**Robotic spray cell for flat furniture panels**

**Who and why**
- Furniture makers that coat mixed panels by hand want an enclosed robotic spray cell in their existing line.
- We are a small firm. Each cell is made to order for one customer, about 12 a year.

**What it must do**
- Coat the top face of panels up to 1,200 mm wide, 100 mm thick and 60 kg. They come in mixed sizes, unannounced.
- Feed at 10 m/min or more.
- Keep the undersides of following panels free of overspray.
- Carry tools of 25 kg at the robot's flange.
- Let people watch the spraying from outside.

**Site and interfaces**
- Room: 7.5 m along the line, 6.5 m across it, 3.5 m high. No digging in the floor.
- Floor limit for the whole cell: 5 t.
- Neighbouring lines hand over at 805 mm above the floor.
- Tools have an ISO 9409-1-100-6-M8 pattern.
- Building exhaust duct: 500 mm, EN 1506.
- Supply: 400 V three-phase, 19.5 kW at most; air at 6 bar.

**Environment and safety**
- Water-based coatings only. No waste water.
- Air flows inward through every panel opening, at 0.7 m/s or more.
- Nobody can reach the moving robot while panels pass; distances to ISO 13855.

**Cost and support**
- Works cost: at most €150,000.
- We must be able to repair every robot axis ourselves, from parts on open sale.

**Our shop**
- We are sheet-metal workers and machinists.
- The press brake folds up to 4 m.
- Twelve cells a year cannot pay for moulds or dies.

## Design

All lengths are in mm unless stated. Arm masses are estimates until the parts are weighed.

**1. Reaching across the belt**
- A six-axis arm stands behind the belt, 1,330 from its centre line. The far edge of a 1,200 panel is then 1,330 + 600 = 1,930 away.
- The links are 920 and 890 long, with a 225 offset at the elbow and 100 at the waist. The wrist reaches 100 + 920 + √(890² + 225²) = 1,938. The gun sits 160 to the side, which brings it to about 2,070 at spraying height.
- At the far edge the links would allow about 750 of travel either way along the flow. Arm and gun must stay 850 from the portals, though, and half the wrist takes about 150. Measured from the light curtains, 20 inside the walls' outer faces, the gun has 1,530 − 850 − 150 = 530 toward the entry and 1,630 − 850 − 150 = 630 toward the exit. Longer panels are indexed past the arm by the belt. A floor track would avoid indexing, but it adds a seventh drive and rails, so the cost aim rules it out.
- An arm hung from the roof loses too. It would stand in the falling air, and the light roof would need a portal frame to take its moment.

**2. An arm we can repair**
- A complete bought robot ties repairs to its maker. We have the links cast and buy reducers, frameless motor kits, brakes and encoders.
- Worst case: arm stretched level, 25 kg centred at the flange.

| Axis | Needs, N m | Rated, N m | Motor load at rating, N m |
|---|---|---|---|
| Shoulder | about 1,500 (500 from the payload) | 1,550 | 1,550/141 = 11 of 13 |
| Elbow | about 470 | 700 | 700/121 = 5.8 of 7 |
| Roll | about 57 | 60 | 0.9 of 1.3 |
| Bend | 25 × 9.81 × 0.2 + 8 = 57 | 63 | 0.8 of 1.3 |
| Flange | under 2, with the gun | 30 | 0.6 of 1.3 |

- The waist carries no gravity load. Its 2,450 N m peak turns about 250 kg m² at nearly 10 rad/s².
- The reducers bring their own main bearings. Their tilting loads are still to be checked against the supplier's ratings.
- The pedestal is a 300 × 300 × 10 tube. The shoulder's 3,900 N m peak bends it by 3.9 × 10⁶/1.09 × 10⁶ = 3.6 MPa, so it is stiff rather than merely strong.

**3. Clean undersides without water**
- A belt washed after each pass makes waste water. Kraft paper 1,330 wide covers the 1,350 belt to within 10 of each edge, and carries the overspray away without water.
- Both roll trolleys stand outside the booth, so rolls are changed there. With a full roll of 500 the rewinder needs 100 N × 0.25 m = 25 N m and has 60.
- A reel lifts out of an open saddle and a safety chuck. Cones with a 1 in 8 taper grip the card core.
- A separate infeed belt passes under a 3D scanner, which measures each unannounced panel.
- Belt and panel drag at friction 0.4, plus the web's pull, ask about 30 N m of the main drum. The gearmotor gives 150.
- The belts are stretched 0.25%, which loads each bearing with about 2.7 kN. With 3 kN acting 45 from the hub, the 30 journal bends by 135,000/2,651 = 51 MPa. Times 1.5 for the notch at its shoulder that is 77 MPa, against about 200 that S355 stands in rotating bending.

**4. Air that falls and leaves low**
- The supply fan gives 4,500 m³/h through eight ceiling windows 440 square: 1.25/1.55 = 0.8 m/s.
- The exhaust takes 6,500 m³/h through filter troughs on both sides of the belt. The missing 2,000 enters at the portals. Their guarded slots and small gaps measure about 0.6 m², and the open undersides of the two hoods add 2 × 1.91 × 0.118 = 0.45 m². That gives 0.556/1.05 = 0.53 m/s inward.
- A floor pit would mean digging. A duct 500 × 320 fits under the conveyor and leads to a filter and fan tower behind the rear wall.

**5. Openings for panels, not people**
- Clear PET guards leave a slot 183 high over the belt. A type 4 light curtain watches it, and is muted only up to the measured panel height.
- Hoods cover the portals above the rail, but are open underneath. The gap of 118 behind each leads up over the rail and past the curtain.
- With an estimated 0.33 s to stop, ISO 13855 asks 1,600 × 0.33 = 530. But a hand can pass beside a narrow, thick panel under the muted beams, where the gap is up to 100 + 14 = 114 high. For gaps of up to 120 ISO 13857 asks 850, so the controller keeps arm and gun 850 from both portals.
- Magnetic guard locks hold the two doors.

**6. A booth that comes apart**
- One 20 mm base plate under a booth 3,200 × 4,900 would weigh 2.5 t and break the 5 t limit. Posts, pedestal and tower are anchored to the customer's floor instead.
- Four welded tube frames screw to folded 118 × 118 × 4 posts. Toughened glass is bonded inside them on all four walls.
- Folded panels leave gaps of 3 in their welded openings, which are packed at long holes.

**7. What the shop asks of the shapes**
- Tube is sawn, plate laser-cut, sheet folded. Most threads in thin walls are rivet nuts.
- The conveyor beams are up to 3,600 long and fit the 4 m brake. The 4,040 duct does not, so its channel is folded in two halves.
- Arm links are sand-cast A356 and the base is ductile iron. Both have draft and 3 of stock on machined seats. Milling links from solid would waste most of each billet.
- Arm covers are printed in ASA. Steel sleeves carry their screws, so the plastic is not crushed.
- Drums are welded, then ground between centres to 139.7 and crowned, which centres the belt.

**8. Cables and hoses**
- Four sockets in the rear wall take power and signals from separate cabinets. Floor covers protect the runs to the pedestal.
- The arm's cables rise through the waist bore and loop at shoulder and elbow. One hybrid cable serves each motor.
- Paint and air hoses run outside the forearm, where they are quick to replace.

**Assembly**
1. Anchor the pedestal and lay the floor covers.
2. Set the conveyor stand, lay in the duct, lower the table, fit the troughs.
3. Build motors and arm on the bench, then lift the arm on while the roof is open.
4. Erect posts and side frames. Fit the main drive, guards and doors, then the end frames.
5. Lower the roof trays and the plenum.
6. Push the tower over the duct, dock the trolleys, align infeed and scanner.
7. Thread the paper, test earthing and stops, master the axes with pins.

**Service**
- Tower filters slide out behind a door on hand knobs.
- A duct hatch and a tower door open the dirty side.
- Hand-hole covers reach the link screws.
- Trough filters lift out from inside the stopped cell.

**Check against the brief**
- Panel width and thickness: met for the top face. The gun cannot aim back at the far edge of the widest panels, so that edge needs a second pass with the panel turned.
- 60 kg panels: drives met; belt friction to be tested.
- Mixed sizes: met by the scanner; calibration to be tested.
- Feed: met as belt speed, 160°/s × 139.7 drum = 11.7 m/min. Stops to index long panels lower the average, to under 10 if they take more than 1 − 10/11.7 = 14.5% of the time. Does the buyer need 10 on average? Then the arm must spray long panels on the moving belt with at least two guns: at the tool's limit of 1 m/s a stroke across 1,200 takes 1.2 s, in which 10 m/min brings 10,000/60 × 1.2 = 200 of panel, more than one gun's overlapping fan covers. The stroke times have to be worked out.
- Clean undersides, no waste water: met by the paper and dry filters.
- 25 kg: torques met on estimated masses, but only with the load's centre within about 10 of the flange's face; a longer tool must be lighter, which misses the brief. Roll, bend and shoulder need stronger drives, sized for the tool centre that the buyer names: a centre 200 out takes 25 × 9.81 × 0.2 = 49 N m, all that the shoulder has spare, before the wrist's added mass. Their motors may draw no more power, as the supply has no reserve, so they must be geared slower. The reducers' tilting loads are to be checked. Shoulder, roll and bend have little reserve.
- Watching from outside: met, through glass from 0.78 to 2.68 m above the floor in the front and rear walls.
- Room, without the cabinets, which stand apart: length and height met, 6.7 m (6.9 with doors open) and 3.2 m; no digging. Width missed: the cell is 5.7 m across and fits, but service needs about 0.6 m in front to draw the unwinder's reel clear of the infeed and 0.75 m behind for the tower's filters, about 7 m in all against 6.5. The tower's doors must move to the side away from its outlet, where the airflow switch and the fan's cable make way, so that filters and fan slide out along the booth: 5.7 + 0.6 = 6.3 m. Still to be worked out are filter ledges that run along the tower and miss the inlet frame's screws, and a way for the cable that the filters don't cross.
- Mass: met, estimated at 4.1 t without the cabinets and 4.4 t with them.
- Handover at 805, tool pattern, 500 duct: met as drawn.
- 6 bar air: connected, but the pressure left at the gun behind hoses of 8 has to be worked out.
- Supply: not shown. Motors add up to 17.0 kW; losses, lamps and controls bring it to about 19.5, the whole limit. The losses must be added up from the makers' data, and the controller must cap the load if they come out higher.
- Water-based coatings: met. The arm is sealed but not purged, so solvents are excluded.
- Inward air: missed, 0.53 m/s calculated against 0.7. Strips that close the hoods' undersides would bring it to about 0.9.
- Nobody can reach the moving robot: missed. An arm can pass up behind the hoods, which need closing strips. Still to be worked out is how the strips are fixed and let the cable of the rewinder's emergency stop through. Under the muted beams 850 from the portals is beyond an arm's reach through the 114 there, but the controller's limit that keeps arm and gun back must be safety-rated and allow for their overrun, which isn't shown yet. It costs spraying length.
- ISO 13855 at the curtain: 850 against 530; stopping time to be tested.
- Works cost: not costed. Indexing instead of a track, and parts without moulds or dies, serve it. The cell must be priced, patterns for the castings included.
- Own repair: met; wearing units are bought singly.
- Accepted limits: the gun's hoses hold roll and flange to ±90°. Top axis speeds need 4,000 to 5,800 rpm, for short moves only.

The model below still lacks the hoods' closing strips, the tower's side doors, the stronger drives of shoulder, roll and bend, and a second gun. The strips, the doors and the drives hold up its release; the drives' size and the feed wait for the buyer's answers.

design.py (build123d, millimetres) builds the pieces and their assembly, and ends with product, the parts list, where each made piece names the folder of its shop programs. Its other words: bodies: what moves as one, the first standing still; joins: how the copies of a body hold; joints: a tree, each at 0 in the pose drawn; flexible: thin and springy; stops: copies that meet at the end of a range; loops: pins that close a linkage; couples: gears, screws, belts and cables; cables: drawn only; order: each copy with the way it comes from, and how far; show: about six seconds of the product at work; stands: false if it is held, hung or bolted down; mounted: what a wall, door or bench holds; prop: only held or worked on; yearly: how many are made in a year; spec: the ratings, loads, sizes and flows of such a product; drives: what moves each axis; tools: tool points with their payload. Part 1 of 8:

FILE: design.py
"""Robotic spray cell for flat panels: glazed booth, six-axis arm, infeed belt with scanner, paper-covered conveyor, two roll trolleys and dry exhaust."""

import functools
import math
from bisect import bisect
from collections import defaultdict, namedtuple
from itertools import accumulate

from build123d import *


X, Y, Z = Vector(1, 0, 0), Vector(0, 1, 0), Vector(0, 0, 1)
UP, DOWN = (Align.CENTER, Align.CENTER, Align.MIN), (Align.CENTER, Align.CENTER, Align.MAX)
CLEAR = {3: 3.4, 4: 4.5, 5: 5.5, 6: 6.6, 8: 9, 10: 11, 12: 13.5, 14: 15.5, 16: 17.5}  # ISO 273, medium
WIDE = {4: 5.5, 5: 6, 6: 7}  # for screws far apart
PRESS, BEARING_FIT, GLUE, SLIP = 0.03, 0.01, 0.03, 0.1  # on the diameter: two interferences, play of a bonded seat and of a spigot
KEY_FIT = 0.02  # keyways are P9
RIVET_NUT, NUT_HEAD = {4: (6, 9), 5: (7, 10), 6: (9, 13), 8: (11, 17), 10: (13, 20), 12: (16, 23)}, 1.5  # countersunk: hole, length as set; depth of the head
PITCH = {3: 0.5, 4: 0.7, 5: 0.8, 6: 1, 8: 1.25, 10: 1.5, 12: 1.75, 14: 2, 16: 2}
CAP_HEAD = {3: (5.5, 2.5), 4: (7, 3), 5: (8.5, 4), 6: (10, 5), 8: (13, 6), 10: (16, 8), 12: (18, 10), 14: (21, 12), 16: (24, 14)}  # ISO 4762: head, key
BUTTON_HEAD = {3: (5.7, 2), 4: (7.6, 2.5), 5: (9.5, 3), 6: (10.5, 4), 8: (14, 5), 10: (17.5, 6)}  # ISO 7380: head, key
Tube = namedtuple("Tube", "w h wall")

# ---- Booth
WIDTH, DEPTH, HEIGHT = 3200, 4900, 2800
POST, POST_PLATE, ANCHOR_HOLE = Tube(120, 120, 4), 6, 14
COVER_T, COVER_SCREW_IN, COVER_SCREWS = 2, (35, 100), (25, 360, 700, 1040, 1400, 1760, 2100, 2440, 2775)
WALL = 40  # depth of the wall frames
TOP_BEAM, BASE_RAIL, MULLION, RAIL, BEAD = Tube(120, WALL, 3), Tube(110, WALL, 3), Tube(60, WALL, 3), Tube(35, WALL, 3), Tube(20, WALL, 2)
JAMB, TRANSOM, PORTAL_RAIL, SASH, DOOR_TUBE = Tube(40, WALL, 3), Tube(40, WALL, 3), Tube(90, WALL, 3), Tube(20, 20, 2), Tube(65, 30, 3)
TRANSOM_RAIL = Tube(30, WALL, 3)  # two lie on each transom
STRUT_T = 8  # flat bars carry the roof from the exit's jambs, behind the two broader seams of the glass
STILE_T, STILE_SCREWS = 6, (300, 1150, 1980, 2330)
EAVES = HEIGHT - TOP_BEAM.w
HALF_FRONT = WIDTH / 2 - POST.w
HALF_FRAME, SIDE_START = HALF_FRONT - STILE_T, POST.w + STILE_T
RIVET_D, RIVET_HOLE, RIVET_PITCH, RIVET_IN = 4, 4.1, 360, 10
BAY = HALF_FRAME - MULLION.w / 2
BAY_MID = MULLION.w / 2 + BAY / 2
SILL, MID_RAIL = 708, 1575  # undersides of the doubled rails
GUSSET, GUSSET_T = 250, 4
FIT_GAP, FIT_SLOT, END_PLAY = 3, 6, 1.5  # folded pieces are smaller than their welded openings: packed to suit at the screws, in long holes, and sealed with mastic
PANEL_T, PANEL_SCREW, PANEL_SCREW_Y = 1.5, 500, 24
GLASS, LAP, PANE_GAP, PANE_SEAM = 6, 20, 6, 890
TALL_GLASS, PANE_LEDGE = 10, (6, 10, 500)
SASH_W, SASH_H, SASH_Z = 1394, 690, 836
LINE = 2000  # centre line of the conveyors
PORTAL = 1920
PORTAL_0, PORTAL_1 = LINE - PORTAL / 2, LINE + PORTAL / 2
LOW_RAIL_Z, PORTAL_RAIL_Z, LINTEL_Z, TRANSOM_Z = 500, 1022, 1780, 1800
TRANSOM_TOP = TRANSOM_Z + TRANSOM.w + 2 * TRANSOM_RAIL.w
DOORWAY = PORTAL_0 - JAMB.w - SIDE_START
FAR_JAMB = DEPTH - PORTAL_0
HOOD_T, HOOD_OUT, HOOD_TOP, HOOD_MOUTH, HOOD_FOOT, HOOD_SCREWS = 2, 120, 1820, 1050, 825, (1200, 1450, 1700)
EXIT_STOP_Z = 1100  # emergency stop on the exit hood's rear cheek
REWIND_STOP, STOP_PLATE, AISLE_STOP_Z = (1100, 965), (90, 125, 5), 650  # emergency stops inside the exit hood's front cheek and on the front mullion, which is drilled like the rear one
SHIELD_T, SHIELD_GAP, SHIELD_SCREWS, CABLE_NOTCH = 6, 8, ((40, 480, 910), (40, 190, 430, 670, 910)), (85, 20, 600)  # clear guards close each portal beside and under the conveyor, and over the light curtain's field
CURTAIN, CURTAIN_Z, CURTAIN_PITCH, CURTAIN_FIELD = (236, 28, 30), 898, 212, 180  # a light curtain watches the slot over the belt
DOOR_W, DOOR_H, DOOR_Z, DOOR_GAP, HINGE_Z, HINGE_OUT, HINGE_OFF = 880, 1710, 100, 2, (300, 1500), 26, 10
DOOR_SWING, STAY_PIVOT, STAY_L, STAY_T, STAY_PIN = 80, 270, 330, 5, 12  # an overhead stay ends each door's swing; measured from the hinge
STAY_TRACK, STAY_ENDS, STAY_IN = (24, 14), (145, 640), HINGE_OUT + WALL / 2
LOCK_AT, LOCK_H, TARGET_GRIP = 700, 36, 4.5  # the lock is measured from the hinge
ROOF_T, ROOF_R, ROOF_Z, ROOF_SCREW_Z, ROOF_SCREW_IN = 2, 5, 2715, HEIGHT - TOP_BEAM.w / 2, 160
ROOF_SEAMS = (WALL + 2, PORTAL_0, 2220, PORTAL_1, FAR_JAMB, DEPTH - WALL - 2)
GRILLE, GRILLE_WINDOW, GRILLE_SCREW, GRILLE_SLOTS, GRILLE_PITCH, GRILLE_ROWS = 490, 440, 233, 11, 510, (1400, 1920)
FILTER_BEARER_IN = 10  # a tube lies on each web between the filters, and ends so far from the tray's edges
LAMP_L, LAMP_X, LAMP_ROWS, LAMP_SCREW = 1100, 600, (2420, 2720), 562
PLENUM_W, PLENUM_TOP, PLENUM_BEVEL, BAFFLE_Z, BAFFLE_SCREWS, AIR_INLET = 2800, 3175, 35, 3068, (235, 315, 775, 855, 1360), 500
HATCH, HATCH_Z = (720, 56), 2995
INLET_BOLTS, INLET_FAN_L, BEARER_X, ROOF_CABLE = 560, 200, 330, (-12, 2880)  # supply fan
SERVICE_PLATE, SERVICE_WINDOW, SERVICE_XZ = (300, 70, 5), (248, 46), (400, 200)  # in the rear wall
EARTH_H, EARTH_Z, EARTH_X = 14, 45, {"main": 2780, "infeed": -1030}  # earth studs

# ---- Conveyors
BELT_TOP, BELT_T, BELT_W, PAPER_W = 805, 3, 1350, 1330
PAPER_T = 0.3
DRUM_TUBE, DRUM_WALL, DRUM_FACE, DRUM_DISC, SHAFT_D = 140, 5, 1370, 10, 30
DRUM_SKIM, DRUM_CROWN, CROWN_RUN, CENTRE_DEPTH = 0.15, 0.35, 340, 3  # ground between centres after welding; it falls off toward both ends, which centres the belt
DRUM_D, DRUM_BORE = DRUM_TUBE - 2 * DRUM_SKIM, DRUM_TUBE - 2 * DRUM_WALL
DRUM_CORE, CORE_WALL, JOURNAL_IN, JOURNAL_STEP, JOURNAL_R = 80, 5, 100, 27, 6
DRUM_Z = BELT_TOP - BELT_T - DRUM_D / 2
INFEED_DRUMS, MAIN_DRUMS = (-2530, -310), (-115, 3300)
BEAM_ENDS = {INFEED_DRUMS: (-2650, -225), MAIN_DRUMS: (-215, 3385)}
BELT_STRETCH, BELT_PULL = 0.0025, 8  # the belts are bought that much shorter than their path; N a mm of width at 1 %, which puts 3 kN at most on a bearing
INFEED_LEGS, MAIN_LEGS = (-2380, -900), (230, 2940)
BEAM_OUT, BEAM_T, BEAM_H, BEAM_LIP = 720, 5, 150, 28
BED_T, BED_L, BED_LIP, BED_SCREW = 3, 980, 50, (440, 701)
BEAM_TOP = BELT_TOP - BELT_T - BED_T
BEAM_Z = BEAM_TOP - BEAM_H
UCF_SIDE, UCF_BOLTS, UCF_T, UCF_H = 108, 83, 14, 40  # UCF206 flange unit
TAKE_UP, SLACK_OFF, TRACKING = 35, 22, 3  # a tail drum slides outward to tighten its belt and inward to slacken it; a head drum slides either way to track it
NUT_PLATE_T, JACK_AT, JACK_L, JACK_LUG, UNDER_JACK_AT = 10, 80, (80, 60), (12, 28, 40), 58  # the long jack bolt, and the short one that tracks a head drum
LEG, CROSS, STRINGER, LEG_Z, CROSS_Z, STRINGER_Z, STRUT_Y = Tube(80, 60, 3), Tube(40, 40, 3), Tube(60, 40, 3), 75, (125, 510), 202, 375
LEG_PLATE, LEG_SCREW_Z, FOOT_PLATE_T, FOOT_NUT = (100, 110, 6), 690, 20, 8
NOSE_T, ROLLER_D, ROLLER_AXLE = 6, 50, 14
TRANSFER_X, TRANSFER_D, TRANSFER_PIN, POP_OUT = 3458, 30, 10, 45  # it hands the panels on, clear of the wet paper, and lifts out of its slots if a finger is drawn in
INFEED_NOSE, GUIDE_X, PAPER_FALL, PAPER_LANDS = -2720, 3410, 66, 140
NOSE_SCREWS = (672, 704, 762)
TORQUE_ARM, DRIVE_OUT, DRIVE_W = 150, 50, 130  # eye from the shaft, gearbox from the wall, its width
KEY_W, KEY_L = 8, 70  # DIN 6885
TROUGH_X, TROUGH_L, TROUGH_W, TROUGH_T, TROUGH_R, TROUGH_SCREW_Z = 1580, 2200, 320, 1.5, 4, 750
TROUGH_RIM, TROUGH_LEDGE, FILTER_T, LEDGE = (690, 850), (630, 790), 50, (25, 3)  # front, rear
TROUGH_FLOOR = (430, 560)  # each leaves an airway of about 200 under its filter
DOOR_FOAM, DOOR_FOAM_GAP = 3, 2  # gaskets of troughs, hatch and doors: free, and squeezed to their spacers
DUCT_TOP = TROUGH_FLOOR[1] - DOOR_FOAM_GAP
DUCT_X, DUCT_W, DUCT_T, DUCT_R, DUCT_PORT = 850, 500, 2, 4, (430, 240)
PORT_SEAL, PORT_SCREW, DUCT_STEP, DUCT_SPIGOT = (500, 306), (232, 100), TROUGH_W + 10, 60  # each trough is screwed down on its port; the duct's end reaches into the tower
DUCT_HATCH, DUCT_WINDOW, DUCT_HATCH_Y = (480, 880), (400, 800), 3950  # for cleaning
STRAP, STRAP_SCREW, DUCT_FOOT_Y = (600, 36, 6), 275, 4500
DUCT_Z = STRINGER_Z + STRINGER.w / 2 + STRAP[2]
SCAN_X, SCAN_L, SCAN_TOP, SCAN_FOOT, SCAN_MOUTH, SCAN_T, SCAN_BRIDGE_Z = -658, 684, 2090, 815, 1000, 2, 2020
SCAN_PLATE, SCAN_PLATE_Z, SCAN_SCREWS = (318, 120, 5), 737, (-120, -40, 40, 120)
SCAN_COVER, SCAN_COVER_Z, SCAN_COVER_SCREWS, SCAN_SCREW_IN = (660, 1214), 1467, (900, 930, 1390, 1420, 1985, 2015), 30
SCAN_WINDOW = (500, 900)  # behind each cover

# ---- Exhaust tower, behind the rear wall
TOWER_X, TOWER_Y, TOWER_W, TOWER_D, TOWER_H, TOWER_T, TOWER_FLOOR = 800, 4940, 1350, 750, 1410, 2, 5
TOWER_FILTER_Z, TOWER_DECK, TOWER_LIP, FAN_EYE, FAN_BOLTS = 590, 790, 40, 400, 460
KEEPER_Z = TOWER_FILTER_Z + 2 * FILTER_T + 2  # the rising air presses the two filters against these upper ledges
FILTER_DOOR, FAN_DOOR, FAN_WINDOW = (1420, 180), (640, 640), 560
SUMP_DOOR, SUMP_WINDOW, SUMP_Z, TOWER_FLANGE, TOWER_ANCHOR = (640, 480), (560, 400), 260, 90, 60  # the chamber under the filters is cleaned through a door; the anchors lie outside
INLET_GAP, INLET_FRAME, BOOT_T, BOOT_CUFF = 10, (28, 3), 2, 20  # a rubber collar seals the duct in the tower's inlet, and follows it when it is levelled
OUTLET_Z, OUTLET_L, PROBE_YZ = 1100, 120, (400, 755)  # the spigot takes the building's duct, 500 to EN 1506, which leads outdoors
FAN_CABLE_X, FAN_CABLE_Z, PROBE_CABLE_Z, CABLE_HOLE = 1535, (300, 900), 360, 20

# ---- Roll trolleys
TROLLEY_OUT, TROLLEY_BEAM, TROLLEY_L, TROLLEY_Y, TROLLEY_Z, CASTOR_X = 470, Tube(50, 60, 5), 550, 900, 70, 215
SPINE, MIDDLE_SPINE, SPINE_X = Tube(50, 50, 4), Tube(30, 50, 3), 200  # the low one leaves room for a roll of 500
ROLL_D, ROLL_Z, CORE_D, CORE_TUBE = 440, 365, 76.4, 40  # a 3 inch card core measures 76.2 to 76.7
CONE_TIP, CONE_D, CONE_TAPER, CONE_IN, CONE_BOSS = 72, 80, 8, 44, 20  # 1 in 8 on the diameter
COLLAR_T, COLLAR_GAP, PUSH_PCD = 15, 5, 60
STAND_W, STAND_T, STAND_Y, STAND_RIB_T, STAND_FOOT, HANDLE_FOOT, FOOT_T = 130, 12, 880, 6, (160, 54), (66, 50), 8
# A reel lifts straight out: its front journal lies on two rollers in an open saddle, under a keeper that swings aside, and its square rear end in a safety chuck
SADDLE_TOP, FOLLOWER_D, FOLLOWER_W, KEEPER_T, KEEPER_W, KEEPER_PIVOT = 25, 30, 14, 6, 20, (-52, -45)
REEL_ENDS, REEL_PLUG, REEL_PLAY, SQUARE = (-850, 735), 90, 2, 20
CHUCK_BODY, CHUCK_L, CHUCK_D, CHUCK_POCKET, CHUCK_RING = 60, 122, 76, 25, 100
CONNECTOR_Z, SENSOR_Y = 165, 600
HANDLE_D, HANDLE_WALL, HANDLE_L, HANDLE_TOP, HANDLE_X, HANDLE_KINK, HANDLE_LEAN, HANDLE_R = 25, 2, 420, 525, 118, 370, 35, 75
DOCK_Y, DOCK_W, DOCK_T, DOCK_SCREW, DOCK_BUFFER = 1570, 100, 5, 30, (90, 70, 110)

# ---- Cable covers on the floor: one from the rear wall past the pedestal, and a row of three under the rear trough
FLOOR_COVER_T, FLOOR_COVER_H, FLOOR_COVER_FOOT = 3, 40, 30
AISLE_X, AISLE_W, AISLE_ENDS, AISLE_NOTCH = 2010, 220, (3040, 4640), (3620, 3880)
CROSS_WAY_Y, CROSS_WAY_W, CROSS_WAY_L, CROSS_WAY_STARTS = 2900, 120, 760, (370, 1130, 2130)

# ---- Arm. Link frames: x forward, y to its left, z up
ARM_X, ARM_Y, PEDESTAL_H = 1550, 3330, 710
PEDESTAL, PEDESTAL_FOOT, PEDESTAL_TOP, PEDESTAL_T, PEDESTAL_RIB = Tube(300, 300, 10), 550, 420, 20, (110, 220, 12)
A1, D1, A2, A3, D4, D6 = 100, 425, 920, 225, 890, 200
POSE = (-15, 0, 2, 22, 68, 0)  # waist, shoulder, elbow, roll, bend, flange
STOCK, DRAFT, LEAD = 3, 2, 0.8  # machining stock, draft in degrees, lead-in of bores
BASE_FOOT, BASE_FOOT_T, BASE_BOLTS, BASE_TOP, BASE_REAR, WAIST_SEAT = 400, 24, 160, 175, 205, 150
TURRET_Z, TURRET_FLOOR, WAIST_OFFSET, WAIST_BORE, WAIST_SPIGOT = 212, 242, 180, 56, 80
DOWEL, DOWEL_SLIP, WAIST_DOWEL_R = (10, 24), 0.02, 108  # two locate the base; one beside the pinion clocks the turret
DOWEL_SLOT = (2, 16)  # travel and depth of the long hole for a dowel that only clocks; it points at the pilot or the other dowel
HUB_Y, ARM_INNER, RING_Y, SHOULDER_MOTOR_Y, ELBOW_MOTOR_Y = 68, 100, (60, 190), 150, 60
HUB_WALL, HAND_HOLE, HAND_COVER, HAND_H, HAND_FACES = 25, 144, 184, 14, (229, 241)
COVER_WALL, COVER_GRIP, FOAM, COVER_GAP = 3, 8, 1.5, 1  # steel sleeves set the gap, so that the foam is squeezed by a third
SLEEVE, SLEEVE_HEAD = {3: (3.4, 4.6, 6), 5: (5.8, 7.5, 9.5)}, 1  # bore, outside, head
Stop = namedtuple("Stop", "w h high m pitch seat grip length")  # block, its two screws, its seat on the casting
SHOULDER_STOP, ELBOW_STOP, STOP_R, STOP_DOWEL, BUFFER = Stop(80, 32, 64, 12, 54, 96, 50, 70), Stop(40, 32, 20, 8, 18, 58, 12, 30), (190, 136), (16, 40), (8, 28, 16)
WAIST_STOP_R, WAIST_PIN, WAIST_PIN_IN, WAIST_BUFFER, WAIST_LUG = 188, (30, 100), 44, (42, 18), 16  # a pin under the turret meets a lug on the base at 171 degrees either way
HARNESS_HOLES, HARNESS_Y, HARNESS_HOLE, HARNESS_R, INSERT_L = (330, 690), 190, 30, 9, 12
SHOULDER_LOOP_Z, ELBOW_LOOP_Z = 490, 580  # how low the harness hangs behind the lower arm
LOWER_ARM = [(-135, 100, 215, -135, 135, 3), (20, 100, 228, -132, 132, 3), (150, 100, 264, -102, 102, 3.2), (300, 100, 284, -78, 78, 3.8),
             (600, 100, 286, -70, 70, 3.8), (790, 100, 270, -84, 84, 3.4), (905, 100, 242, -108, 108, 3), (1030, 100, 226, -110, 110, 3)]
ELBOW_BOX = [(-436, -92, 92, -91, 91, 4), (-300, -95, 95, -95, 95, 4), (-100, -97, 97, -96, 96, 3.6), (-10, -101, 101, -97, 97, 2.4), (59, -100, 100, -97, 97, 2)]
ARM_WALL = 8
ROLL_SEAT, ELBOW_FRONT, ELBOW_REAR, ELBOW_SIDE = 30, 53, 430, 97
SIDE_X, SIDE_COVER, SIDE_WINDOW, SIDE_H = -130, (276, 168), (220, 104), 32
LID, LID_H, VALVE_X, VALVE_Z, ELBOW_HARNESS_X = (180, 178), 71, -345, 126, -225
ROLL_MOTOR_X, ROLL_MOTOR_Y, BRACKET_T, BRACKET_EAR, SHIM = -48, 74.4, 4, 61, 1  # shims under the ears tighten the belt of 360
FOREARM_END, FOREARM_FLANGE, FOREARM_BOLTS, FOREARM_SPIGOT = 520, 14, 190, 150
GUARD_TUBE, GUARD_WALL, GUARD_L, GUARD_FLANGE = 40, 2, 128, (101, 2)  # it turns with the forearm, and keeps the cables off the roll reducer's fast shaft
HOSE_EYE, HOSE_EYE_W, HOSE_EYE_OUT = (26, 38), 14, 35
FORK_GAP, FORK_ROOT, FORK_SIDES, FORK_R, BEND_MOTOR_X, BEND_SEAT, TRUNNION_SEAT = 68, 688, (106, 102), 90, 625, 80, 87
FORK_COVER_H, BED_DIAGONAL, PLATE_T, PLATE_SCREWS = (38, 14), 38, 4, (28, 56)
TILT_PAD, TILT_FRONT, TRUNNION_D, TRUNNION_SPIGOT, TRUNNION_BOLTS, SUPPORT_BEARING = 65, 140, 90, 68, 79, (90, 115, 13)  # 61818 C3, on k5 and in N7
ADAPTER_D, ADAPTER_SPIGOT, ADAPTER_BOLTS, FLANGE_MOTOR_X, FLANGE_SEAT = 124, 94, 109, 120, 163
FLANGE_D, FLANGE_PCD, FLANGE_PILOT = 125, 100, 63  # ISO 9409-1-100-6-M8
GUN_OUT, GUN_T, GUN_TAB, GUN_SCREWS = 190, 6, 90, (40, 72)
BOARD, BOARD_HOLES, BOARD_T, BOARD_STAND, BOARD_Z, BUTTON_PITCH, BUTTON_Y = (112, 48), (104, 40), 1.6, 10, 98, 15, 14
INLET_AT, BRAKE_PLUG_Y = (50, 8), -14  # plugs behind the board
PLUG_PLATE, PLUG_PLATE_Z, PLUG_Z, PORT_HOLE = (160, 124, 3), 82, 55, 12  # fine threads of pitch 1
PLUG_D, PLUG_FLANGE, PLUG_BOLTS, PLUG_IN, PLUG_OUT, PLUG_X, PORT_X = 32, 40, 32, 14, 24, 22, 52
POWER_D, SIGNAL_D, JUNCTION, JUNCTION_UP, TERMINAL_BOX, HARNESS_DROP = 18, 14, (200, 120, 80), 15, (280, 240, 120), 560  # trunks and boxes

# Reducers: flange, its screws, body behind it, output face before it, its screws, input shaft and its bore
Reducer = namedtuple("Reducer", "od ft pcd n m body depth out outd opcd on om shaft bore tail start", defaults=(22.5,))
WAIST = Reducer(250, 20, 228, 8, 10, 205, 50, 62, 170, 124, 6, 12, 40, 22, 0, 7.5)
SHOULDER = Reducer(238, 20, 216, 8, 10, 190, 62, 40, 160, 110, 10, 14, 40, 22, 166)
ELBOW = Reducer(188, 18, 169, 8, 8, 150, 48, 36, 130, 96, 8, 12, 34, 19, 84)
ROLL = Reducer(175, 14, 158, 8, 6, 140, 40, 30, 118, 88, 8, 6, 64, 46, 48)
BEND = Reducer(115, 9, 102, 8, 4, 90, 22, 26, 76, 57, 8, 4, 42, 29, 28)
FLANGE = Reducer(95, 8, 84, 8, 3, 74, 25, 19, 62, 46, 6, 4, 22, 11, 37)
RECESS = 2  # each link is centred on its reducer's output by a recess

# Servo motors: octagon and its bevel, front flange, bearings (bore, outside, width)
Motor = namedtuple("Motor", "name af bevel flange ft pcd m pilot tie tie_m stator rotor stack jacket seat front rear out out_l key brake encoder cap")
LARGE = Motor("Large", 130, 22, 180, 18, 158, 10, 110, 134, 6, 115, 70, 90, 124, 36, (25, 52, 15), (20, 42, 12), 22, 45, 6, (110, 48, 19, 5), (58, 34, 12), 138)
MEDIUM = Motor("Medium", 96, 16, 140, 14, 118, 8, 80, 99, 5, 85, 52, 76, 106, 28, (20, 47, 14), (15, 32, 9), 19, 35, 6, (80, 38, 14, 4), (48, 28, 10), 105)
SMALL = Motor("Small", 60, 9, 84, 10, 72, 4, 44, 61, 3, 50, 30, 42, 62, 18, (12, 28, 8), (10, 26, 8), 11, 25, 4, (48, 25, 9, 3), (32, 16, 8), 68)
BRAKE_KEY = {19: 6, 14: 5, 9: 3}  # DIN 6885, by the hub's bore
SHRINK, STATOR_POCKET, EARTH_ANGLE, LUG_T = {115: 0.09, 85: 0.08, 50: 0.05}, 2.5, 55, 0.8  # interference by the stator's diameter
SPIGOT, AIR_GAP, LEAD_ANGLE, SOCKET_D, SOCKET_OUT, SOCKET_EARS = 4, 0.6, -60, 16, 20, 28
ANGLED_Z, ANGLED_OUT, STRAIGHT_OUT = 27, 22, 34  # plugs of the motors: angled on the two in the wrist, straight on the others
BELT_PITCH, TOOTH_BELT_W, MOTOR_TEETH, ROLL_TEETH, PULLEY_W = 5, 15, 36, 48, 20  # HTD 5M


# ---------------------------------------------------------------- Features that many pieces share

def spot(at, way=Z):
    """A place whose z points along way; its x is the piece's x, or y if way is x."""
    return Location(Plane(origin=at, x_dir=Y if abs(way.X) > 0.9 else X, z_dir=way))


def circle(place, pcd, n, start=0):
    return [place * Rot(0, 0, start + 360 * k / n) * Pos(pcd / 2, 0) for k in range(n)]


def grid(place, xs, ys):
    return [place * Pos(x, y) for x in xs for y in ys]


def both(v):
    return -v, v


def case_screws(r, place=Location()):
    return circle(place, r.pcd, r.n, r.start)


def lifted(places, by):
    return [p * Pos(0, 0, by) for p in places]


def drill(places, d, depth):
    with Locations(*places):
        Cylinder(d / 2, depth, align=DOWN, mode=Mode.SUBTRACT)


def slots(places, d, travel, depth):
    """Long holes, along each place's x."""
    with BuildSketch() as hole:
        SlotCenterToCenter(travel, d)
    for place in places:
        extrude(place * hole.sketch, amount=depth, dir=-Plane(place).z_dir, mode=Mode.SUBTRACT)


NUTS = {}  # rivet nuts of each piece with a thin wall: {thread: places}


def nut_holes(nuts, t):
    for d, places in nuts.items():
        with Locations(*places):
            CounterSinkHole(RIVET_NUT[d][0] / 2, RIVET_NUT[d][0] / 2 + NUT_HEAD, t + 0.5, 90)


def block(low, high, mode=Mode.ADD):
    with Locations(tuple(min(a, b) for a, b in zip(low, high))):
        Box(*(abs(b - a) for a, b in zip(low, high)), align=Align.MIN, mode=mode)


def rod(place, d, length, mode=Mode.ADD):
    with Locations(place):
        Cylinder(d / 2, length, align=UP, mode=mode)


def path(points, radii):
    """Edges along the points, with each corner rounded."""
    edges, last = [], points[0]
    for a, p, b, r in zip(points, points[1:], points[2:], radii):
        if not r:
            edges, last = edges + [Edge.make_line(last, p)], p
            continue
        u, v = (a - p).normalized(), (b - p).normalized()
        half = math.acos(u.dot(v)) / 2
        start, end = p + u * (r / math.tan(half)), p + v * (r / math.tan(half))
        edges += [Edge.make_line(last, start), Edge.make_three_point_arc(start, p + (u + v).normalized() * (r / math.sin(half) - r), end)]
        last = end
    return edges + [Edge.make_line(last, points[-1])]


def outline(points):
    """A face through corners (x, y) or (x, y, radius)."""
    corners = [Vector(p[0], p[1]) for p in points]
    first, *rest, last = path(corners[-1:] + corners + corners[:1], [p[2] if len(p) > 2 else 0 for p in points])
    face = Face(Wire([*rest, Edge.make_line(last @ 0, first @ 1)]))
    return face if face.normal_at().Z > 0 else -face


def strip(points, t, radii=None):
    """The section of a folded sheet: one face runs through the points, the metal lies to their left. Inside radius: 1.25 t."""
    near = [Vector(*p) for p in points]
    left = [Z.cross(b - a).normalized() for a, b in zip(near, near[1:])]
    far = [near[0] + left[0] * t, *(p + (a + b) * (t / (1 + a.dot(b))) for p, a, b in zip(near[1:], left, left[1:])), near[-1] + left[-1] * t]
    turns, radii = [a.cross(b).Z > 0 for a, b in zip(left, left[1:])], radii or [1.25 * t] * len(points)
    return Face(Wire([*path(near, [r + t * k for r, k in zip(radii, turns)]), Edge.make_line(near[-1], far[-1]),
                      *path(far, [r + t * (not k) for r, k in zip(radii, turns)]), Edge.make_line(far[0], near[0])]))


def fold(plane, points, t, start, end, radii=None):
    """A folded strip, drawn on the plane and running from start to end along its normal."""
    extrude(plane.offset(start) * strip(points, t, radii), amount=end - start, dir=plane.z_dir)


def spin(points, place=Location(), mode=Mode.ADD):
    """Revolves corners (r, z) or (r, z, radius) about the z of the place."""
    revolve(place * (Plane.XZ * outline(points)), Axis(place.position, Plane(place).z_dir), mode=mode)


def broken(points, by=0.5):
    """The closed profile (r, z) with a chamfer on each outside corner."""
    p = [Vector(*q) for q in points]
    sense, out = sum(a.cross(b).Z for a, b in zip(p, p[1:] + p[:1])), []
    for a, q, b in zip(p[-1:] + p, p, p[1:] + p[:1]):
        cut = min(by, 0.6 * (q - a).length, 0.6 * (q - b).length)
        out += [q + (n - q).normalized() * cut for n in (a, b)] if q.X > 0 and (q - a).cross(b - q).Z * sense > 0 else [q]
    return [(q.X, q.Y) for q in out]


def tube(size, length):
    """Sharp-cornered hollow section, along z."""
    with BuildSketch() as section:
        RectangleRounded(size.w, size.h, size.wall / 2)
        Rectangle(size.w - 2 * size.wall, size.h - 2 * size.wall, mode=Mode.SUBTRACT)
    extrude(section.sketch, amount=length)


def plate(w, h, t, r=3):
    with BuildSketch() as blank:
        RectangleRounded(w, h, r)
    extrude(blank.sketch, amount=t)


def octagon(m):
    a, b = m.af / 2, m.af / 2 - m.bevel
    return [(a, -b), (a, b), (b, a), (-b, a), (-a, b), (-a, -b), (-b, -a), (b, -a)]


def polar(r, degrees, centre=(0, 0)):
    return centre[0] + r * math.cos(math.radians(degrees)), centre[1] + r * math.sin(math.radians(degrees))


def rounded_face(w, h, r):
    face = Face.make_rect(w, h)
    return face.fillet_2d(r, face.vertices())


def wrap(r0, r1, span):
    """The outline round two circles on the x axis, span apart."""
    s = (r0 - r1) / span
    c = math.sqrt(1 - s * s)
    a, b, e, f = (r0 * s, r0 * c), (r0 * s, -r0 * c), (span + r1 * s, -r1 * c), (span + r1 * s, r1 * c)
    return Face(Wire([Edge.make_three_point_arc(a, (-r0, 0), b), Edge.make_line(b, e), Edge.make_three_point_arc(e, (span + r1, 0), f), Edge.make_line(f, a)]))


def drafted(face, back, front, mode=Mode.ADD):
    """A shape drawn on the parting plane y = 0, drawn in toward both sides."""
    for way, reach in ((-Y, back), (Y, front)):
        if reach:
            side = Plane.XZ * face
            add(Solid.extrude_taper(side if side.normal_at().dot(way) > 0 else -side, way * reach, DRAFT), mode=mode)


def roofed(x0, x1, plane=Plane.XY):
    """Gives the two ends across the plane's x their draft, from the parting y = 0."""
    lean = 150 * math.tan(math.radians(1.2))
    extrude(plane * outline([(x0, 0), (x0 + lean, -150), (x1 - lean, -150), (x1, 0), (x1 - lean, 150), (x0 + lean, 150)]), amount=1200, both=True, mode=Mode.INTERSECT)


# Machining of the castings. A seat or flat takes away all above it (but a hub), a pilot is a close bore below it, a back is a ring cut from behind a wall.
Seat = namedtuple("Seat", "at d hub", defaults=(0,))
Flat = namedtuple("Flat", "at w h")
Pilot = namedtuple("Pilot", "at d depth")
Back = namedtuple("Back", "at d hub width")
Holes = namedtuple("Holes", "at d depth")
SpotFaces = namedtuple("SpotFaces", "at d")
ABOVE = 60

# Mastering: two reamed holes, one on each side of a joint, lie in one plane with its axis when it stands at zero, and take the pins of a fork gauge
GAUGE_PIN, DRILL_POINT, FLANGE_GAUGE = 5, 0.3, Vector(*polar(1, 195))
PIN_HOLES = {name: [(Location(Plane(origin=at, z_dir=way)), GAUGE_PIN, depth) for at, way, depth in holes] for name, holes in {
    "Base": [((0, -154, 162), -Y, 12)],
    "Turret": [((0, -96, 228), -Y, 12), ((A1 - 163, -45, D1), -X, 14)],
    "Lower arm": [((-121, -80, 0), -X, 12), ((-99, -80, A2), -X, 12)],
    "Elbow housing": [((-111, -20, 0), -X, 12), ((18, 0, A3 + 101), Z, 12)],
    "Forearm": [((68, 0, 101), Z, 12)],
    "Wrist fork": [((D4, 80, FORK_R), Z, 12)],
    "Wrist housing": [((0, 30, 79), Z, 6)],
    "Flange drive adapter": [(FLANGE_GAUGE * (ADAPTER_D / 2) + Z * 32, FLANGE_GAUGE, 10)],
    "Tool flange": [(FLANGE_GAUGE * (FLANGE_D / 2) - Z * 9, FLANGE_GAUGE, 8)]}.items()}


def pin_holes(name):
    for place, d, depth in PIN_HOLES[name]:
        spin([(0, 0), (d / 2, 0), (d / 2, -depth), (0, -depth - DRILL_POINT * d)], place, mode=Mode.SUBTRACT)


def machine(cuts):
    for cut in cuts:
        if isinstance(cut, Seat):
            spin([(cut.hub / 2, 0), (cut.d / 2, 0), (cut.d / 2, ABOVE), (cut.hub / 2, ABOVE)], cut.at, Mode.SUBTRACT)
        elif isinstance(cut, Flat):
            with Locations(cut.at):
                Box(cut.w, cut.h, ABOVE, align=UP, mode=Mode.SUBTRACT)
        elif isinstance(cut, Pilot):
            spin([(0, 1), (cut.d / 2 + LEAD + 1, 1), (cut.d / 2, -LEAD), (cut.d / 2, -cut.depth), (0, -cut.depth)], cut.at, Mode.SUBTRACT)
        elif isinstance(cut, Back):
            spin([(cut.hub / 2, 0), (cut.d / 2, 0), (cut.d / 2, -cut.width), (cut.hub / 2, -cut.width)], cut.at, Mode.SUBTRACT)
        elif isinstance(cut, SpotFaces):
            drill(lifted(cut.at, 15), cut.d, 15)
        else:
            drill(cut.at, cut.d, cut.depth)


def sleeve_holes(places, m, height):
    """Through a printed piece from its seat; the sleeve's knurl bites into the bore."""
    drill(lifted(places, height), SLEEVE[m][1] - 2 * PRESS, height)
    drill(lifted(places, height), SLEEVE[m][2] + 0.7, height - COVER_GRIP)


def cover(face, inner, height, edge, screws, boss=14):
    """A printed cover with a round edge and sunk screws M5."""
    extrude(face, amount=height)
    chamfer(edges().group_by(Axis.Z)[-1], 0.6 * edge)  # the edge leaves the printer's bed at 45 degrees
    fillet(edges().group_by(Axis.Z)[-3], edge)
    room = Solid.extrude(inner, Z * (height - COVER_WALL))
    add(room.fillet(edge - COVER_WALL, room.edges().group_by(Axis.Z)[-1]), mode=Mode.SUBTRACT)
    for place in screws:
        rod(place, boss, height - 2.5)
    sleeve_holes(screws, 5, height)


def section(x, y0, y1, z0, z1, n, mid, slope, side):
    """The outline across X at x: y0 to y1 wide at height mid, z0 to z1 high. n: 2 an ellipse, 3 full, 6 nearly square; (above, below) if they differ. Both halves lean in from mid by slope, the draft."""
    y, half, edges = (y0 + y1) / 2, (y1 - y0) / 2, []
    for high, power in zip((z1 - mid, z0 - mid), n if isinstance(n, tuple) else (n, n)):
        if abs(high) < 1e-6:
            edges.append(Edge.make_line((x, y1, mid), (x, y0, mid)))
            continue
        lean = min(slope * abs(high), 0.6 * half)
        turns = [k * math.pi / 400 for k in range(401)]
        rise = [abs(math.sin(t)) ** (2 / power) if 0 < k < 400 else 0 for k, t in enumerate(turns)]
        fine = [Vector(x, y + (half - lean * r) * math.copysign(abs(math.cos(t)) ** (2 / power), math.cos(t)), mid + high * r) for t, r in zip(turns, rise)]
        run = [0, *accumulate((b - a).length for a, b in zip(fine, fine[1:]))]
        spots = [(bisect(run, s := run[-1] * k / 12) - 1, s) for k in range(1, 12)]
        points = [fine[0], *(fine[i] + (fine[i + 1] - fine[i]) * ((s - run[i]) / (run[i + 1] - run[i])) for i, s in spots), fine[-1]]
        ways = [Vector(0, -lean, way * high).normalized() * (run[-1] / 12) for way in (1, -1)]
        edges.append(Edge.make_spline(points, ways, parameters=list(range(13)), scale=False))
    return Wire([edges[side < 0], Edge.make_line((x, y0, mid), (x, y1, mid))] if side else edges)


def rounded(s, depth, how):
    """Rows that close the end s over depth: a "dome", a barrel about "y" or "z" (which narrows at its tip, for draft), or "flat" with an edge of that radius."""
    x, y0, y1, z0, z1, n, mid = s
    y, out = (y0 + y1) / 2, []
    for f in (0.12, 0.2, 0.3, 0.4, 0.5, 0.6, 0.7, 0.8, 0.87, 0.93, 0.97, 0.99, 1):
        fy, fz = {"dome": (f, f), "y": (1, f), "z": (f, 1 - (1 - f) ** 4 * 1.3), "flat": (1, 1)}[how]
        edge = abs(depth) * (1 - f) * (how == "flat")
        out.append((x + depth * (1 - math.sqrt(1 - f * f)), y + (y0 - y) * fy + edge, y + (y1 - y) * fy - edge, mid + (z0 - mid) * fz + edge, mid + (z1 - mid) * fz - edge, n, mid))
    return out


def even(rows):
    """Rows at even steps, on curves that pass through the given ones and never overshoot them: a loft through uneven sections bulges."""
    flat = [(*r[:5], *(r[5] if isinstance(r[5], tuple) else (r[5], r[5])), r[6]) for r in rows]
    steps = [math.hypot(b[0] - a[0], max(abs(v - u) for u, v in zip(a[1:5], b[1:5]))) for a, b in zip(flat, flat[1:])]
    rates = [[(v - u) / h for u, v in zip(a, b)] for a, b, h in zip(flat, flat[1:], steps)]
    slopes = [rates[0], *([2 * p * q / (p + q) if p * q > 0 else 0 for p, q in zip(a, b)] for a, b in zip(rates, rates[1:])), rates[-1]]
    out, count = [], min(max(round(sum(steps) / 15), 20), 40)
    for i in range(count):
        s, k = i * sum(steps) / (count - 1), 0
        while k < len(steps) - 1 and s > steps[k]:
            s, k = s - steps[k], k + 1
        t, h = s / steps[k], steps[k]
        r = [(1 + 2 * t) * (1 - t) ** 2 * a + t * (1 - t) ** 2 * h * p + t * t * (3 - 2 * t) * b + t * t * (t - 1) * h * q for a, b, p, q in zip(flat[k], flat[k + 1], slopes[k], slopes[k + 1])]
        out.append((*r[:5], (r[5], r[6]), r[7]))
    return out


def laid(rows, wall, start, end, past):
    rows = [(*r[:5], r[5] if len(r) > 5 else 2.5, r[6] if len(r) > 6 else (r[3] + r[4]) / 2) for r in rows]
    if wall:
        slope = lambda k, i: (rows[min(k + 1, len(rows) - 1)][i] - rows[max(k - 1, 0)][i]) / (rows[min(k + 1, len(rows) - 1)][0] - rows[max(k - 1, 0)][0])
        rows = [(r[0], *(r[i] + wall * math.hypot(1, slope(k, i)) * (1 if i % 2 else -1) for i in range(1, 5)), *r[5:]) for k, r in enumerate(rows)]
    for way, how in ((1, start), (-1, end)):
        first, rest = (rows[0], rows[1:]) if way > 0 else (rows[-1], rows[-2::-1])
        first = (first[0] + way * (wall if how else -past * bool(wall)), *first[1:])
        rows = ((rounded(first, way * max(how[0] - wall, 1), how[1]) if how else [first]) + rest)[::way]
    return even(rows)


def body(rows, wall=0.0, start=None, end=None, side=0, past=1.0, draft=1.5, at=Plane.XY):
    """A smooth solid along X through rows (x, y0, y1, z0, z1, n, mid); n and mid may be left off; mid = z0 (a flat bottom) is for solid bodies with square or dome ends only.
    start, end: (depth, "dome", "y", "z" or "flat") closes that end inside the first or last x, round or with an edge radius, and the next row lies further in than depth; None cuts it square and leaves it open.
    With wall: the room inside, which runs past an open end. side: 1 or -1 gives only what lies above or below mid; a room then reaches 1 past it, so that a half shell is the one less the other. at: where X, Y and Z lie."""
    rows = [(*r[:6], r[6] - side * bool(wall)) for r in laid(rows, wall, start, end, past)]
    near = [(rows[max(k - 1, 0)], rows[min(k + 1, len(rows) - 1)]) for k in range(len(rows))]
    steep = [min(math.hypot(1, max(abs(b[1] - a[1]), abs(b[2] - a[2])) / (b[0] - a[0])), 4) for a, b in near]
    return Solid.make_loft([at * section(*r, math.tan(math.radians(draft)) * s, side) for r, s in zip(rows, steep)])


# ---------------------------------------------------------------- Arm: castings

WAIST_AT = spot((0, 0, WAIST_SEAT))
FOOT_BOLTS = grid(spot((0, 0, BASE_FOOT_T - 2)), both(BASE_BOLTS), both(BASE_BOLTS))
FOOT_CLAMPS = [Rot(0, 0, turn) * Pos(BASE_BOLTS + 18, y, BASE_FOOT_T) for turn in range(0, 360, 90) for y in both(BASE_BOLTS - 45)]
BASE_DOWELS = FOOT_CLAMPS[1::4]
BASE_SLOT = Location(Plane(origin=BASE_DOWELS[1].position - Z * BASE_FOOT_T, x_dir=BASE_DOWELS[0].position - BASE_DOWELS[1].position, z_dir=-Z))
PLUG_PLATE_AT = Location(Plane(origin=(-BASE_REAR, 0, PLUG_PLATE_Z), x_dir=-Y, z_dir=-X))
PLUG_PLATE_SCREWS = grid(Location(), both(71), both(52))
BASE_CUTS = [
    Flat(spot((0, 0, 0), -Z), 470, 440), Flat(spot((BASE_FOOT / 2 - 5, 0, 10), X), 420, 50),
    Seat(spot((0, 0, BASE_TOP)), 320), Seat(WAIST_AT, WAIST.od + 6), Pilot(WAIST_AT, WAIST.body, 34), Holes(case_screws(WAIST, WAIST_AT), WAIST.m, 33),
    SpotFaces(FOOT_BOLTS, 32), Holes(grid(spot((0, 0, 0), -Z), both(BASE_BOLTS), both(BASE_BOLTS)), CLEAR[16], BASE_FOOT_T),
    Flat(PLUG_PLATE_AT, 220, 200), Holes([PLUG_PLATE_AT * p for p in PLUG_PLATE_SCREWS], 5, 14)]


def base_skin():
    with BuildPart() as skin:
        with BuildSketch(Plane.XY.offset(-STOCK)):
            RectangleRounded(BASE_FOOT, BASE_FOOT, 45)
        extrude(amount=BASE_FOOT_T + STOCK, taper=3)
        spin([(0, 10), (190, 10), (190, BASE_FOOT_T - 0.5), (177, BASE_FOOT_T + 6, 12), (150, BASE_TOP + STOCK, 5), (0, BASE_TOP + STOCK)])
        with BuildSketch(Plane.XY.offset(-STOCK)):  # box for the plugs
            with Locations((-BASE_REAR + 48.2, 0)):
                RectangleRounded(108, 180, 12)
        extrude(amount=155, taper=1.1)
        with BuildSketch(Plane.XY.offset(150)):  # lug of the waist stop
            with Locations((-WAIST_STOP_R + 17, 0)):
                RectangleRounded(62, WAIST_LUG + 1, 3)
        extrude(amount=BASE_TOP - 151, taper=DRAFT)
    return skin.part


def base_room():
    with BuildPart() as room:
        spin([(0, -40), (160, -40), (165, -STOCK), (145, 118, 12), (WAIST.body / 2 - STOCK, 120), (WAIST.body / 2 - STOCK - 1, BASE_TOP - 22), (WAIST.od / 2 - 2, BASE_TOP - 22, 3),
              (WAIST.od / 2 - 1, BASE_TOP + STOCK), (WAIST.od / 2 - 5, BASE_TOP + 30), (0, BASE_TOP + 30)])
        with BuildSketch(Plane.YZ.offset(-BASE_REAR - 10)):
            with Locations((0, PLUG_PLATE_Z)):
                RectangleRounded(122, 90, 8)
        extrude(amount=104)
    return room.part


def make_base():
    with BuildPart() as base:
        add(base_skin())
        add(base_room(), mode=Mode.SUBTRACT)
        machine(BASE_CUTS)
        drill(FOOT_CLAMPS, 8, BASE_FOOT_T)
        drill(BASE_DOWELS[:1], DOWEL[0] + DOWEL_SLIP, BASE_FOOT_T)
        slots([BASE_SLOT], DOWEL[0] + DOWEL_SLIP, *DOWEL_SLOT)
        pin_holes("Base")
    return base.part


def on_shoulder(y, way=Y):
    return spot((A1, y, D1), way)


SHOULDER_AT = on_shoulder(SHOULDER.out - HUB_Y, -Y)
TURRET_UNDER = spot((0, 0, TURRET_Z), -Z)
WAIST_PIN_AT = TURRET_UNDER * Pos(WAIST_STOP_R, 0)
TURRET_SLOT = TURRET_UNDER * Pos(-WAIST_DOWEL_R, 0)
WAIST_MOTOR_AT = spot((-WAIST_OFFSET, 0, TURRET_FLOOR)) * Rot(0, 0, 135)
JUNCTION_AT = spot((A1 - 10, RING_Y[1], 242), Y)
JUNCTION_SCREWS = grid(Location(), both(32), [0])
TURRET_CUTS = [
    Flat(TURRET_UNDER * Pos(-50, -50), 560, 340), Pilot(WAIST_PIN_AT, WAIST_PIN[0] - PRESS, WAIST_PIN_IN),
    Pilot(TURRET_UNDER, WAIST_SPIGOT, 5), Pilot(TURRET_UNDER * Pos(0, 0, -5), WAIST_BORE, 33), Holes(circle(TURRET_UNDER, WAIST.opcd, WAIST.on), WAIST.om, 27),
    Seat(on_shoulder(-RING_Y[0], -Y), 350), Seat(SHOULDER_AT, SHOULDER.od + 4), Pilot(SHOULDER_AT, SHOULDER.body, 34), Holes(case_screws(SHOULDER, SHOULDER_AT), SHOULDER.m, 24),
    Flat(on_shoulder(RING_Y[1]) * Pos(0, 25), 380, 430), Seat(on_shoulder(SHOULDER_MOTOR_Y), LARGE.flange + 10), Pilot(on_shoulder(SHOULDER_MOTOR_Y), LARGE.pilot, 30),
    Holes(circle(on_shoulder(SHOULDER_MOTOR_Y), LARGE.pcd, 4), LARGE.m, 32), Holes([JUNCTION_AT * p for p in JUNCTION_SCREWS], 6, 16),
    Seat(WAIST_MOTOR_AT, LARGE.flange + 2), Pilot(WAIST_MOTOR_AT, LARGE.pilot, 32), Holes(circle(WAIST_MOTOR_AT, LARGE.pcd, 4), LARGE.m, 24)]


def turret_skin():
    axis, low = (A1, D1), TURRET_Z - 6
    with BuildPart() as skin:
        with BuildSketch(Plane.XY.offset(low)):  # floor over the waist reducer
            with Locations((-66, 0)):
                SlotCenterToCenter(252, 188)
        extrude(amount=44)
        extrude(Plane.YZ * outline([(0, low), (100, low + 3.5), (100, TURRET_FLOOR + 2.5), (0, TURRET_FLOOR + 6), (-100, TURRET_FLOOR + 2.5), (-100, low + 3.5)]), amount=400, both=True, mode=Mode.INTERSECT)
        spin([(0, -RING_Y[0] - STOCK), (158, -RING_Y[0] - STOCK), (166, 0), (163, 100, 200), (150, RING_Y[1] + STOCK), (0, RING_Y[1] + STOCK)], on_shoulder(0))
        drafted(outline([(36, 330), (36, low + 12, 10), (175, low + 12, 14), (258, 400)]), 24, RING_Y[1] + STOCK)  # web
        drafted(outline([(62, 560), (66, 606, 8), (134, 606, 8), (138, 560)]), 24, 110)  # lifting lug
        drafted(outline([(200, 290), (322, 290, 6), (322, 322, 6), (284, 326, 5), (280, 385, 6), (230, 390)]), 24, 70)  # front lug
        drafted(outline([(150, 296), (150, low), (WAIST_STOP_R + 30, low, 6), (WAIST_STOP_R + 30, 296)]), 30, 30)  # toe of the waist stop
        drafted(outline([(90, 280), (90, 226), (*polar(207, -77, axis), 5), polar(150, -77, axis)]), 57, 20)  # stop, forward
        drafted(outline([polar(150, 207, axis), (*polar(203, 207, axis), 6), (*polar(200, 220, axis), 6), polar(150, 228, axis)]), 57, 30)  # stop, back
    return skin.part

def turret_room():
    seat, motor, bore = SHOULDER.out - HUB_Y, SHOULDER_MOTOR_Y, SHOULDER.body / 2 - STOCK
    with BuildPart() as room:
        spin([(0, -95), (112, -95), (SHOULDER.od / 2 - 1, -RING_Y[0] - STOCK), (SHOULDER.od / 2 - 2, seat - STOCK), (bore, seat - STOCK), (bore, 4), (146, 4, 12), (143, motor - 22, 12), (LARGE.pilot / 2 - STOCK, motor - 22),
              (LARGE.pilot / 2 - STOCK, motor + STOCK), (133, motor + STOCK, 8), (136, RING_Y[1] + STOCK), (131, RING_Y[1] + 35), (0, RING_Y[1] + 35)], on_shoulder(0))
        under = [polar(160, a, (A1, D1)) for a in (-56, -70, -84, -98)]
        extrude(Plane.XZ.offset(10) * outline([(78, 240, 6), (170, 240, 6), (*under[0], 3), *under[1:3], (*under[3], 6)]), amount=RING_Y[1] - 12, dir=Y)  # hollow of the web
        extrude(Plane.XZ.offset(-106) * outline([(50, 200), (156, 200), (170, 250, 6), (50, 256, 6)]), amount=RING_Y[1] - 128, dir=Y)
        block((WAIST_STOP_R - 26, -30, 200), (WAIST_STOP_R + 30, 26, TURRET_Z + WAIST_PIN_IN + 10), Mode.SUBTRACT)  # wall round the stop pin
    return room.part


def make_turret():
    with BuildPart() as turret:
        add(turret_skin())
        add(turret_room(), mode=Mode.SUBTRACT)
        machine(TURRET_CUTS)
        slots([TURRET_SLOT], DOWEL[0] + DOWEL_SLIP, *DOWEL_SLOT)
        pin_holes("Turret")
    return turret.part


LOWER_PLANE = Plane(origin=(0, 0, 0), x_dir=Z, z_dir=X)
LOWER_ENDS = dict(start=(135, "dome"), end=(110, "dome"), at=LOWER_PLANE)
HUBS = ((0, SHOULDER, 118, HAND_FACES[0]), (A2, ELBOW, 96, HAND_FACES[1]))  # height, reducer, radius of the hub, face of the hand hole
STOP_AT = [spot((0, 1 - ARM_INNER, z), Y) for z in (STOP_R[0], A2 - STOP_R[1])]
STOP_PLACES = list(zip(STOP_AT, (SHOULDER_STOP, ELBOW_STOP)))
PIN_HOLES["Lower arm"].append((STOP_AT[0], STOP_DOWEL[0], STOP_DOWEL[1] / 2 + 1))
PIN_HOLES["Shoulder stop block"] = [(spot((0, 0, 0), -Z), STOP_DOWEL[0], STOP_DOWEL[1] / 2 + 2)]
HAND_SCREWS = circle(Location(), HAND_HOLE + 18, 4, 45)


def stop_screws(stop):
    return grid(Location(), both(stop.pitch / 2), [0])


def hub_screws(z, reducer):
    return circle(spot((0, -HUB_Y - HUB_WALL, z), -Y), reducer.opcd, reducer.on)


LOWER_ARM_CUTS = [cut for z, r, hub, face in HUBS for cut in (
    Seat(spot((0, RECESS - HUB_Y, z), Y), 2 * hub + 16), Pilot(spot((0, RECESS - HUB_Y, z), Y), r.outd, RECESS), Holes(circle(spot((0, -HUB_Y, z), Y), r.opcd, r.on), CLEAR[r.om], HUB_WALL + 5),
    Seat(spot((0, -face, z), -Y), HAND_COVER + 6), Holes([spot((0, -face, z), -Y) * p for p in HAND_SCREWS], 5, 15), SpotFaces(hub_screws(z, r), 2 * r.om - 1))]
LOWER_ARM_CUTS += [cut for at, stop in STOP_PLACES for cut in (Seat(at, stop.seat), Holes([at * p for p in stop_screws(stop)], stop.m, stop.m + 12))]
LOWER_ARM_CUTS += [Holes([spot((-80, -HARNESS_Y, z), -X) for z in HARNESS_HOLES], HARNESS_HOLE, 26)]


@functools.cache
def lower_arm_skin():
    with BuildPart() as skin:
        add(body(LOWER_ARM, **LOWER_ENDS))
        for z, _, hub, face in HUBS:
            spin([(0, HUB_Y - 9), (hub, HUB_Y - 9), (hub + 3, 150), (0, 150)], spot((0, 0, z), -Y))
            spin([(0, 170), (HAND_COVER / 2 + 2, 170), (HAND_COVER / 2, face + STOCK), (0, face + STOCK + 3)], spot((0, 0, z), -Y))
        for at, stop in STOP_PLACES:
            spin([(0, -14), (stop.seat / 2, -14), (stop.seat / 2 - 2, STOCK - 1), (0, STOCK)], at)
        roofed(-300, RECESS + 5.5 - HUB_Y, Plane(origin=(0, 0, 0), x_dir=Y, z_dir=-Z))
        roofed(LOWER_ARM[0][0] + 1.5, LOWER_ARM[-1][0] - 1.5, Plane(origin=(0, 0, 0), x_dir=Z, z_dir=Y))
    return skin.part


@functools.cache
def lower_arm_room():
    with BuildPart() as room:
        add(body(LOWER_ARM, ARM_WALL, **LOWER_ENDS))
        for z, _, _, face in HUBS:
            at = spot((0, 0, z), -Y)
            rod(at * Pos(0, 0, face - 20), HAND_COVER + 1, 80, Mode.SUBTRACT)
            spin([(0, 30), (28, 31), (28, HUB_Y + HUB_WALL + STOCK), (HAND_HOLE / 2, HUB_Y + HUB_WALL + STOCK, 4), (HAND_HOLE / 2, 310), (0, 313)], at)
        for at, stop in STOP_PLACES:  # pads for the blocks' screws
            extrude(at * Pos(0, 0, 3) * rounded_face(stop.w + 6, 42, 18), amount=stop.m + 24, dir=-Y, mode=Mode.SUBTRACT)
    return room.part


def make_lower_arm():
    with BuildPart() as arm:
        add(lower_arm_skin())
        add(lower_arm_room(), mode=Mode.SUBTRACT)
        machine(LOWER_ARM_CUTS)
        pin_holes("Lower arm")
    return arm.part


def on_roll(x, way=X):
    return spot((x, 0, A3), way)


BOX_PLANE = Plane(origin=(0, 0, A3), x_dir=X, z_dir=Y)
ELBOW_AT, ELBOW_MOTOR_AT = spot((0, ELBOW.out - HUB_Y, 0), -Y), spot((0, ELBOW_MOTOR_Y, 0), Y)
SIDE_AT, LID_AT, VALVE_AT = spot((SIDE_X, ELBOW_SIDE, A3), Y), on_roll(-ELBOW_REAR, -X), spot((VALVE_X, 0, VALVE_Z), -Z)
SIDE_SCREWS, LID_SCREWS, VALVE_SCREWS = grid(Location(), both(118), both(36)), grid(Location(), both(56), both(56)), grid(Location(), both(40), [0])
BRACKET_SCREWS = grid(spot((ROLL_MOTOR_X + 27, ELBOW_SIDE, A3), Y), [0], both(BRACKET_EAR))
ELBOW_GUIDE = spot((-29, ELBOW_MOTOR_Y, 80), Y)
ELBOW_CUTS = [
    Seat(spot((0, -RING_Y[0], 0), -Y), 214), Seat(ELBOW_AT, ELBOW.od + 4), Pilot(ELBOW_AT, ELBOW.body, 30), Holes(case_screws(ELBOW, ELBOW_AT), ELBOW.m, 20),
    Flat(SIDE_AT, SIDE_COVER[0] + 16, SIDE_COVER[1] + 16), Holes([SIDE_AT * p for p in SIDE_SCREWS], 5, 15), Holes(BRACKET_SCREWS, 6, 16),
    Seat(ELBOW_MOTOR_AT, 208), Pilot(ELBOW_MOTOR_AT, MEDIUM.pilot, 26), Holes(circle(ELBOW_MOTOR_AT, MEDIUM.pcd, 4), MEDIUM.m, 28), Holes([ELBOW_GUIDE], 6, 13),
    Seat(on_roll(ELBOW_FRONT), 212), Seat(on_roll(ROLL_SEAT), ROLL.od + 3), Pilot(on_roll(ROLL_SEAT), ROLL.body, 26), Holes(case_screws(ROLL, on_roll(ROLL_SEAT)), ROLL.m, 18),
    Flat(LID_AT, 210, 210), Holes([LID_AT * p for p in LID_SCREWS], 5, 15),
    Flat(VALVE_AT, 130, 64), Holes([VALVE_AT * p for p in VALVE_SCREWS], 6, 22), Holes([spot((ELBOW_HARNESS_X, 0, A3 - 97), -Z)], HARNESS_HOLE, 16)]
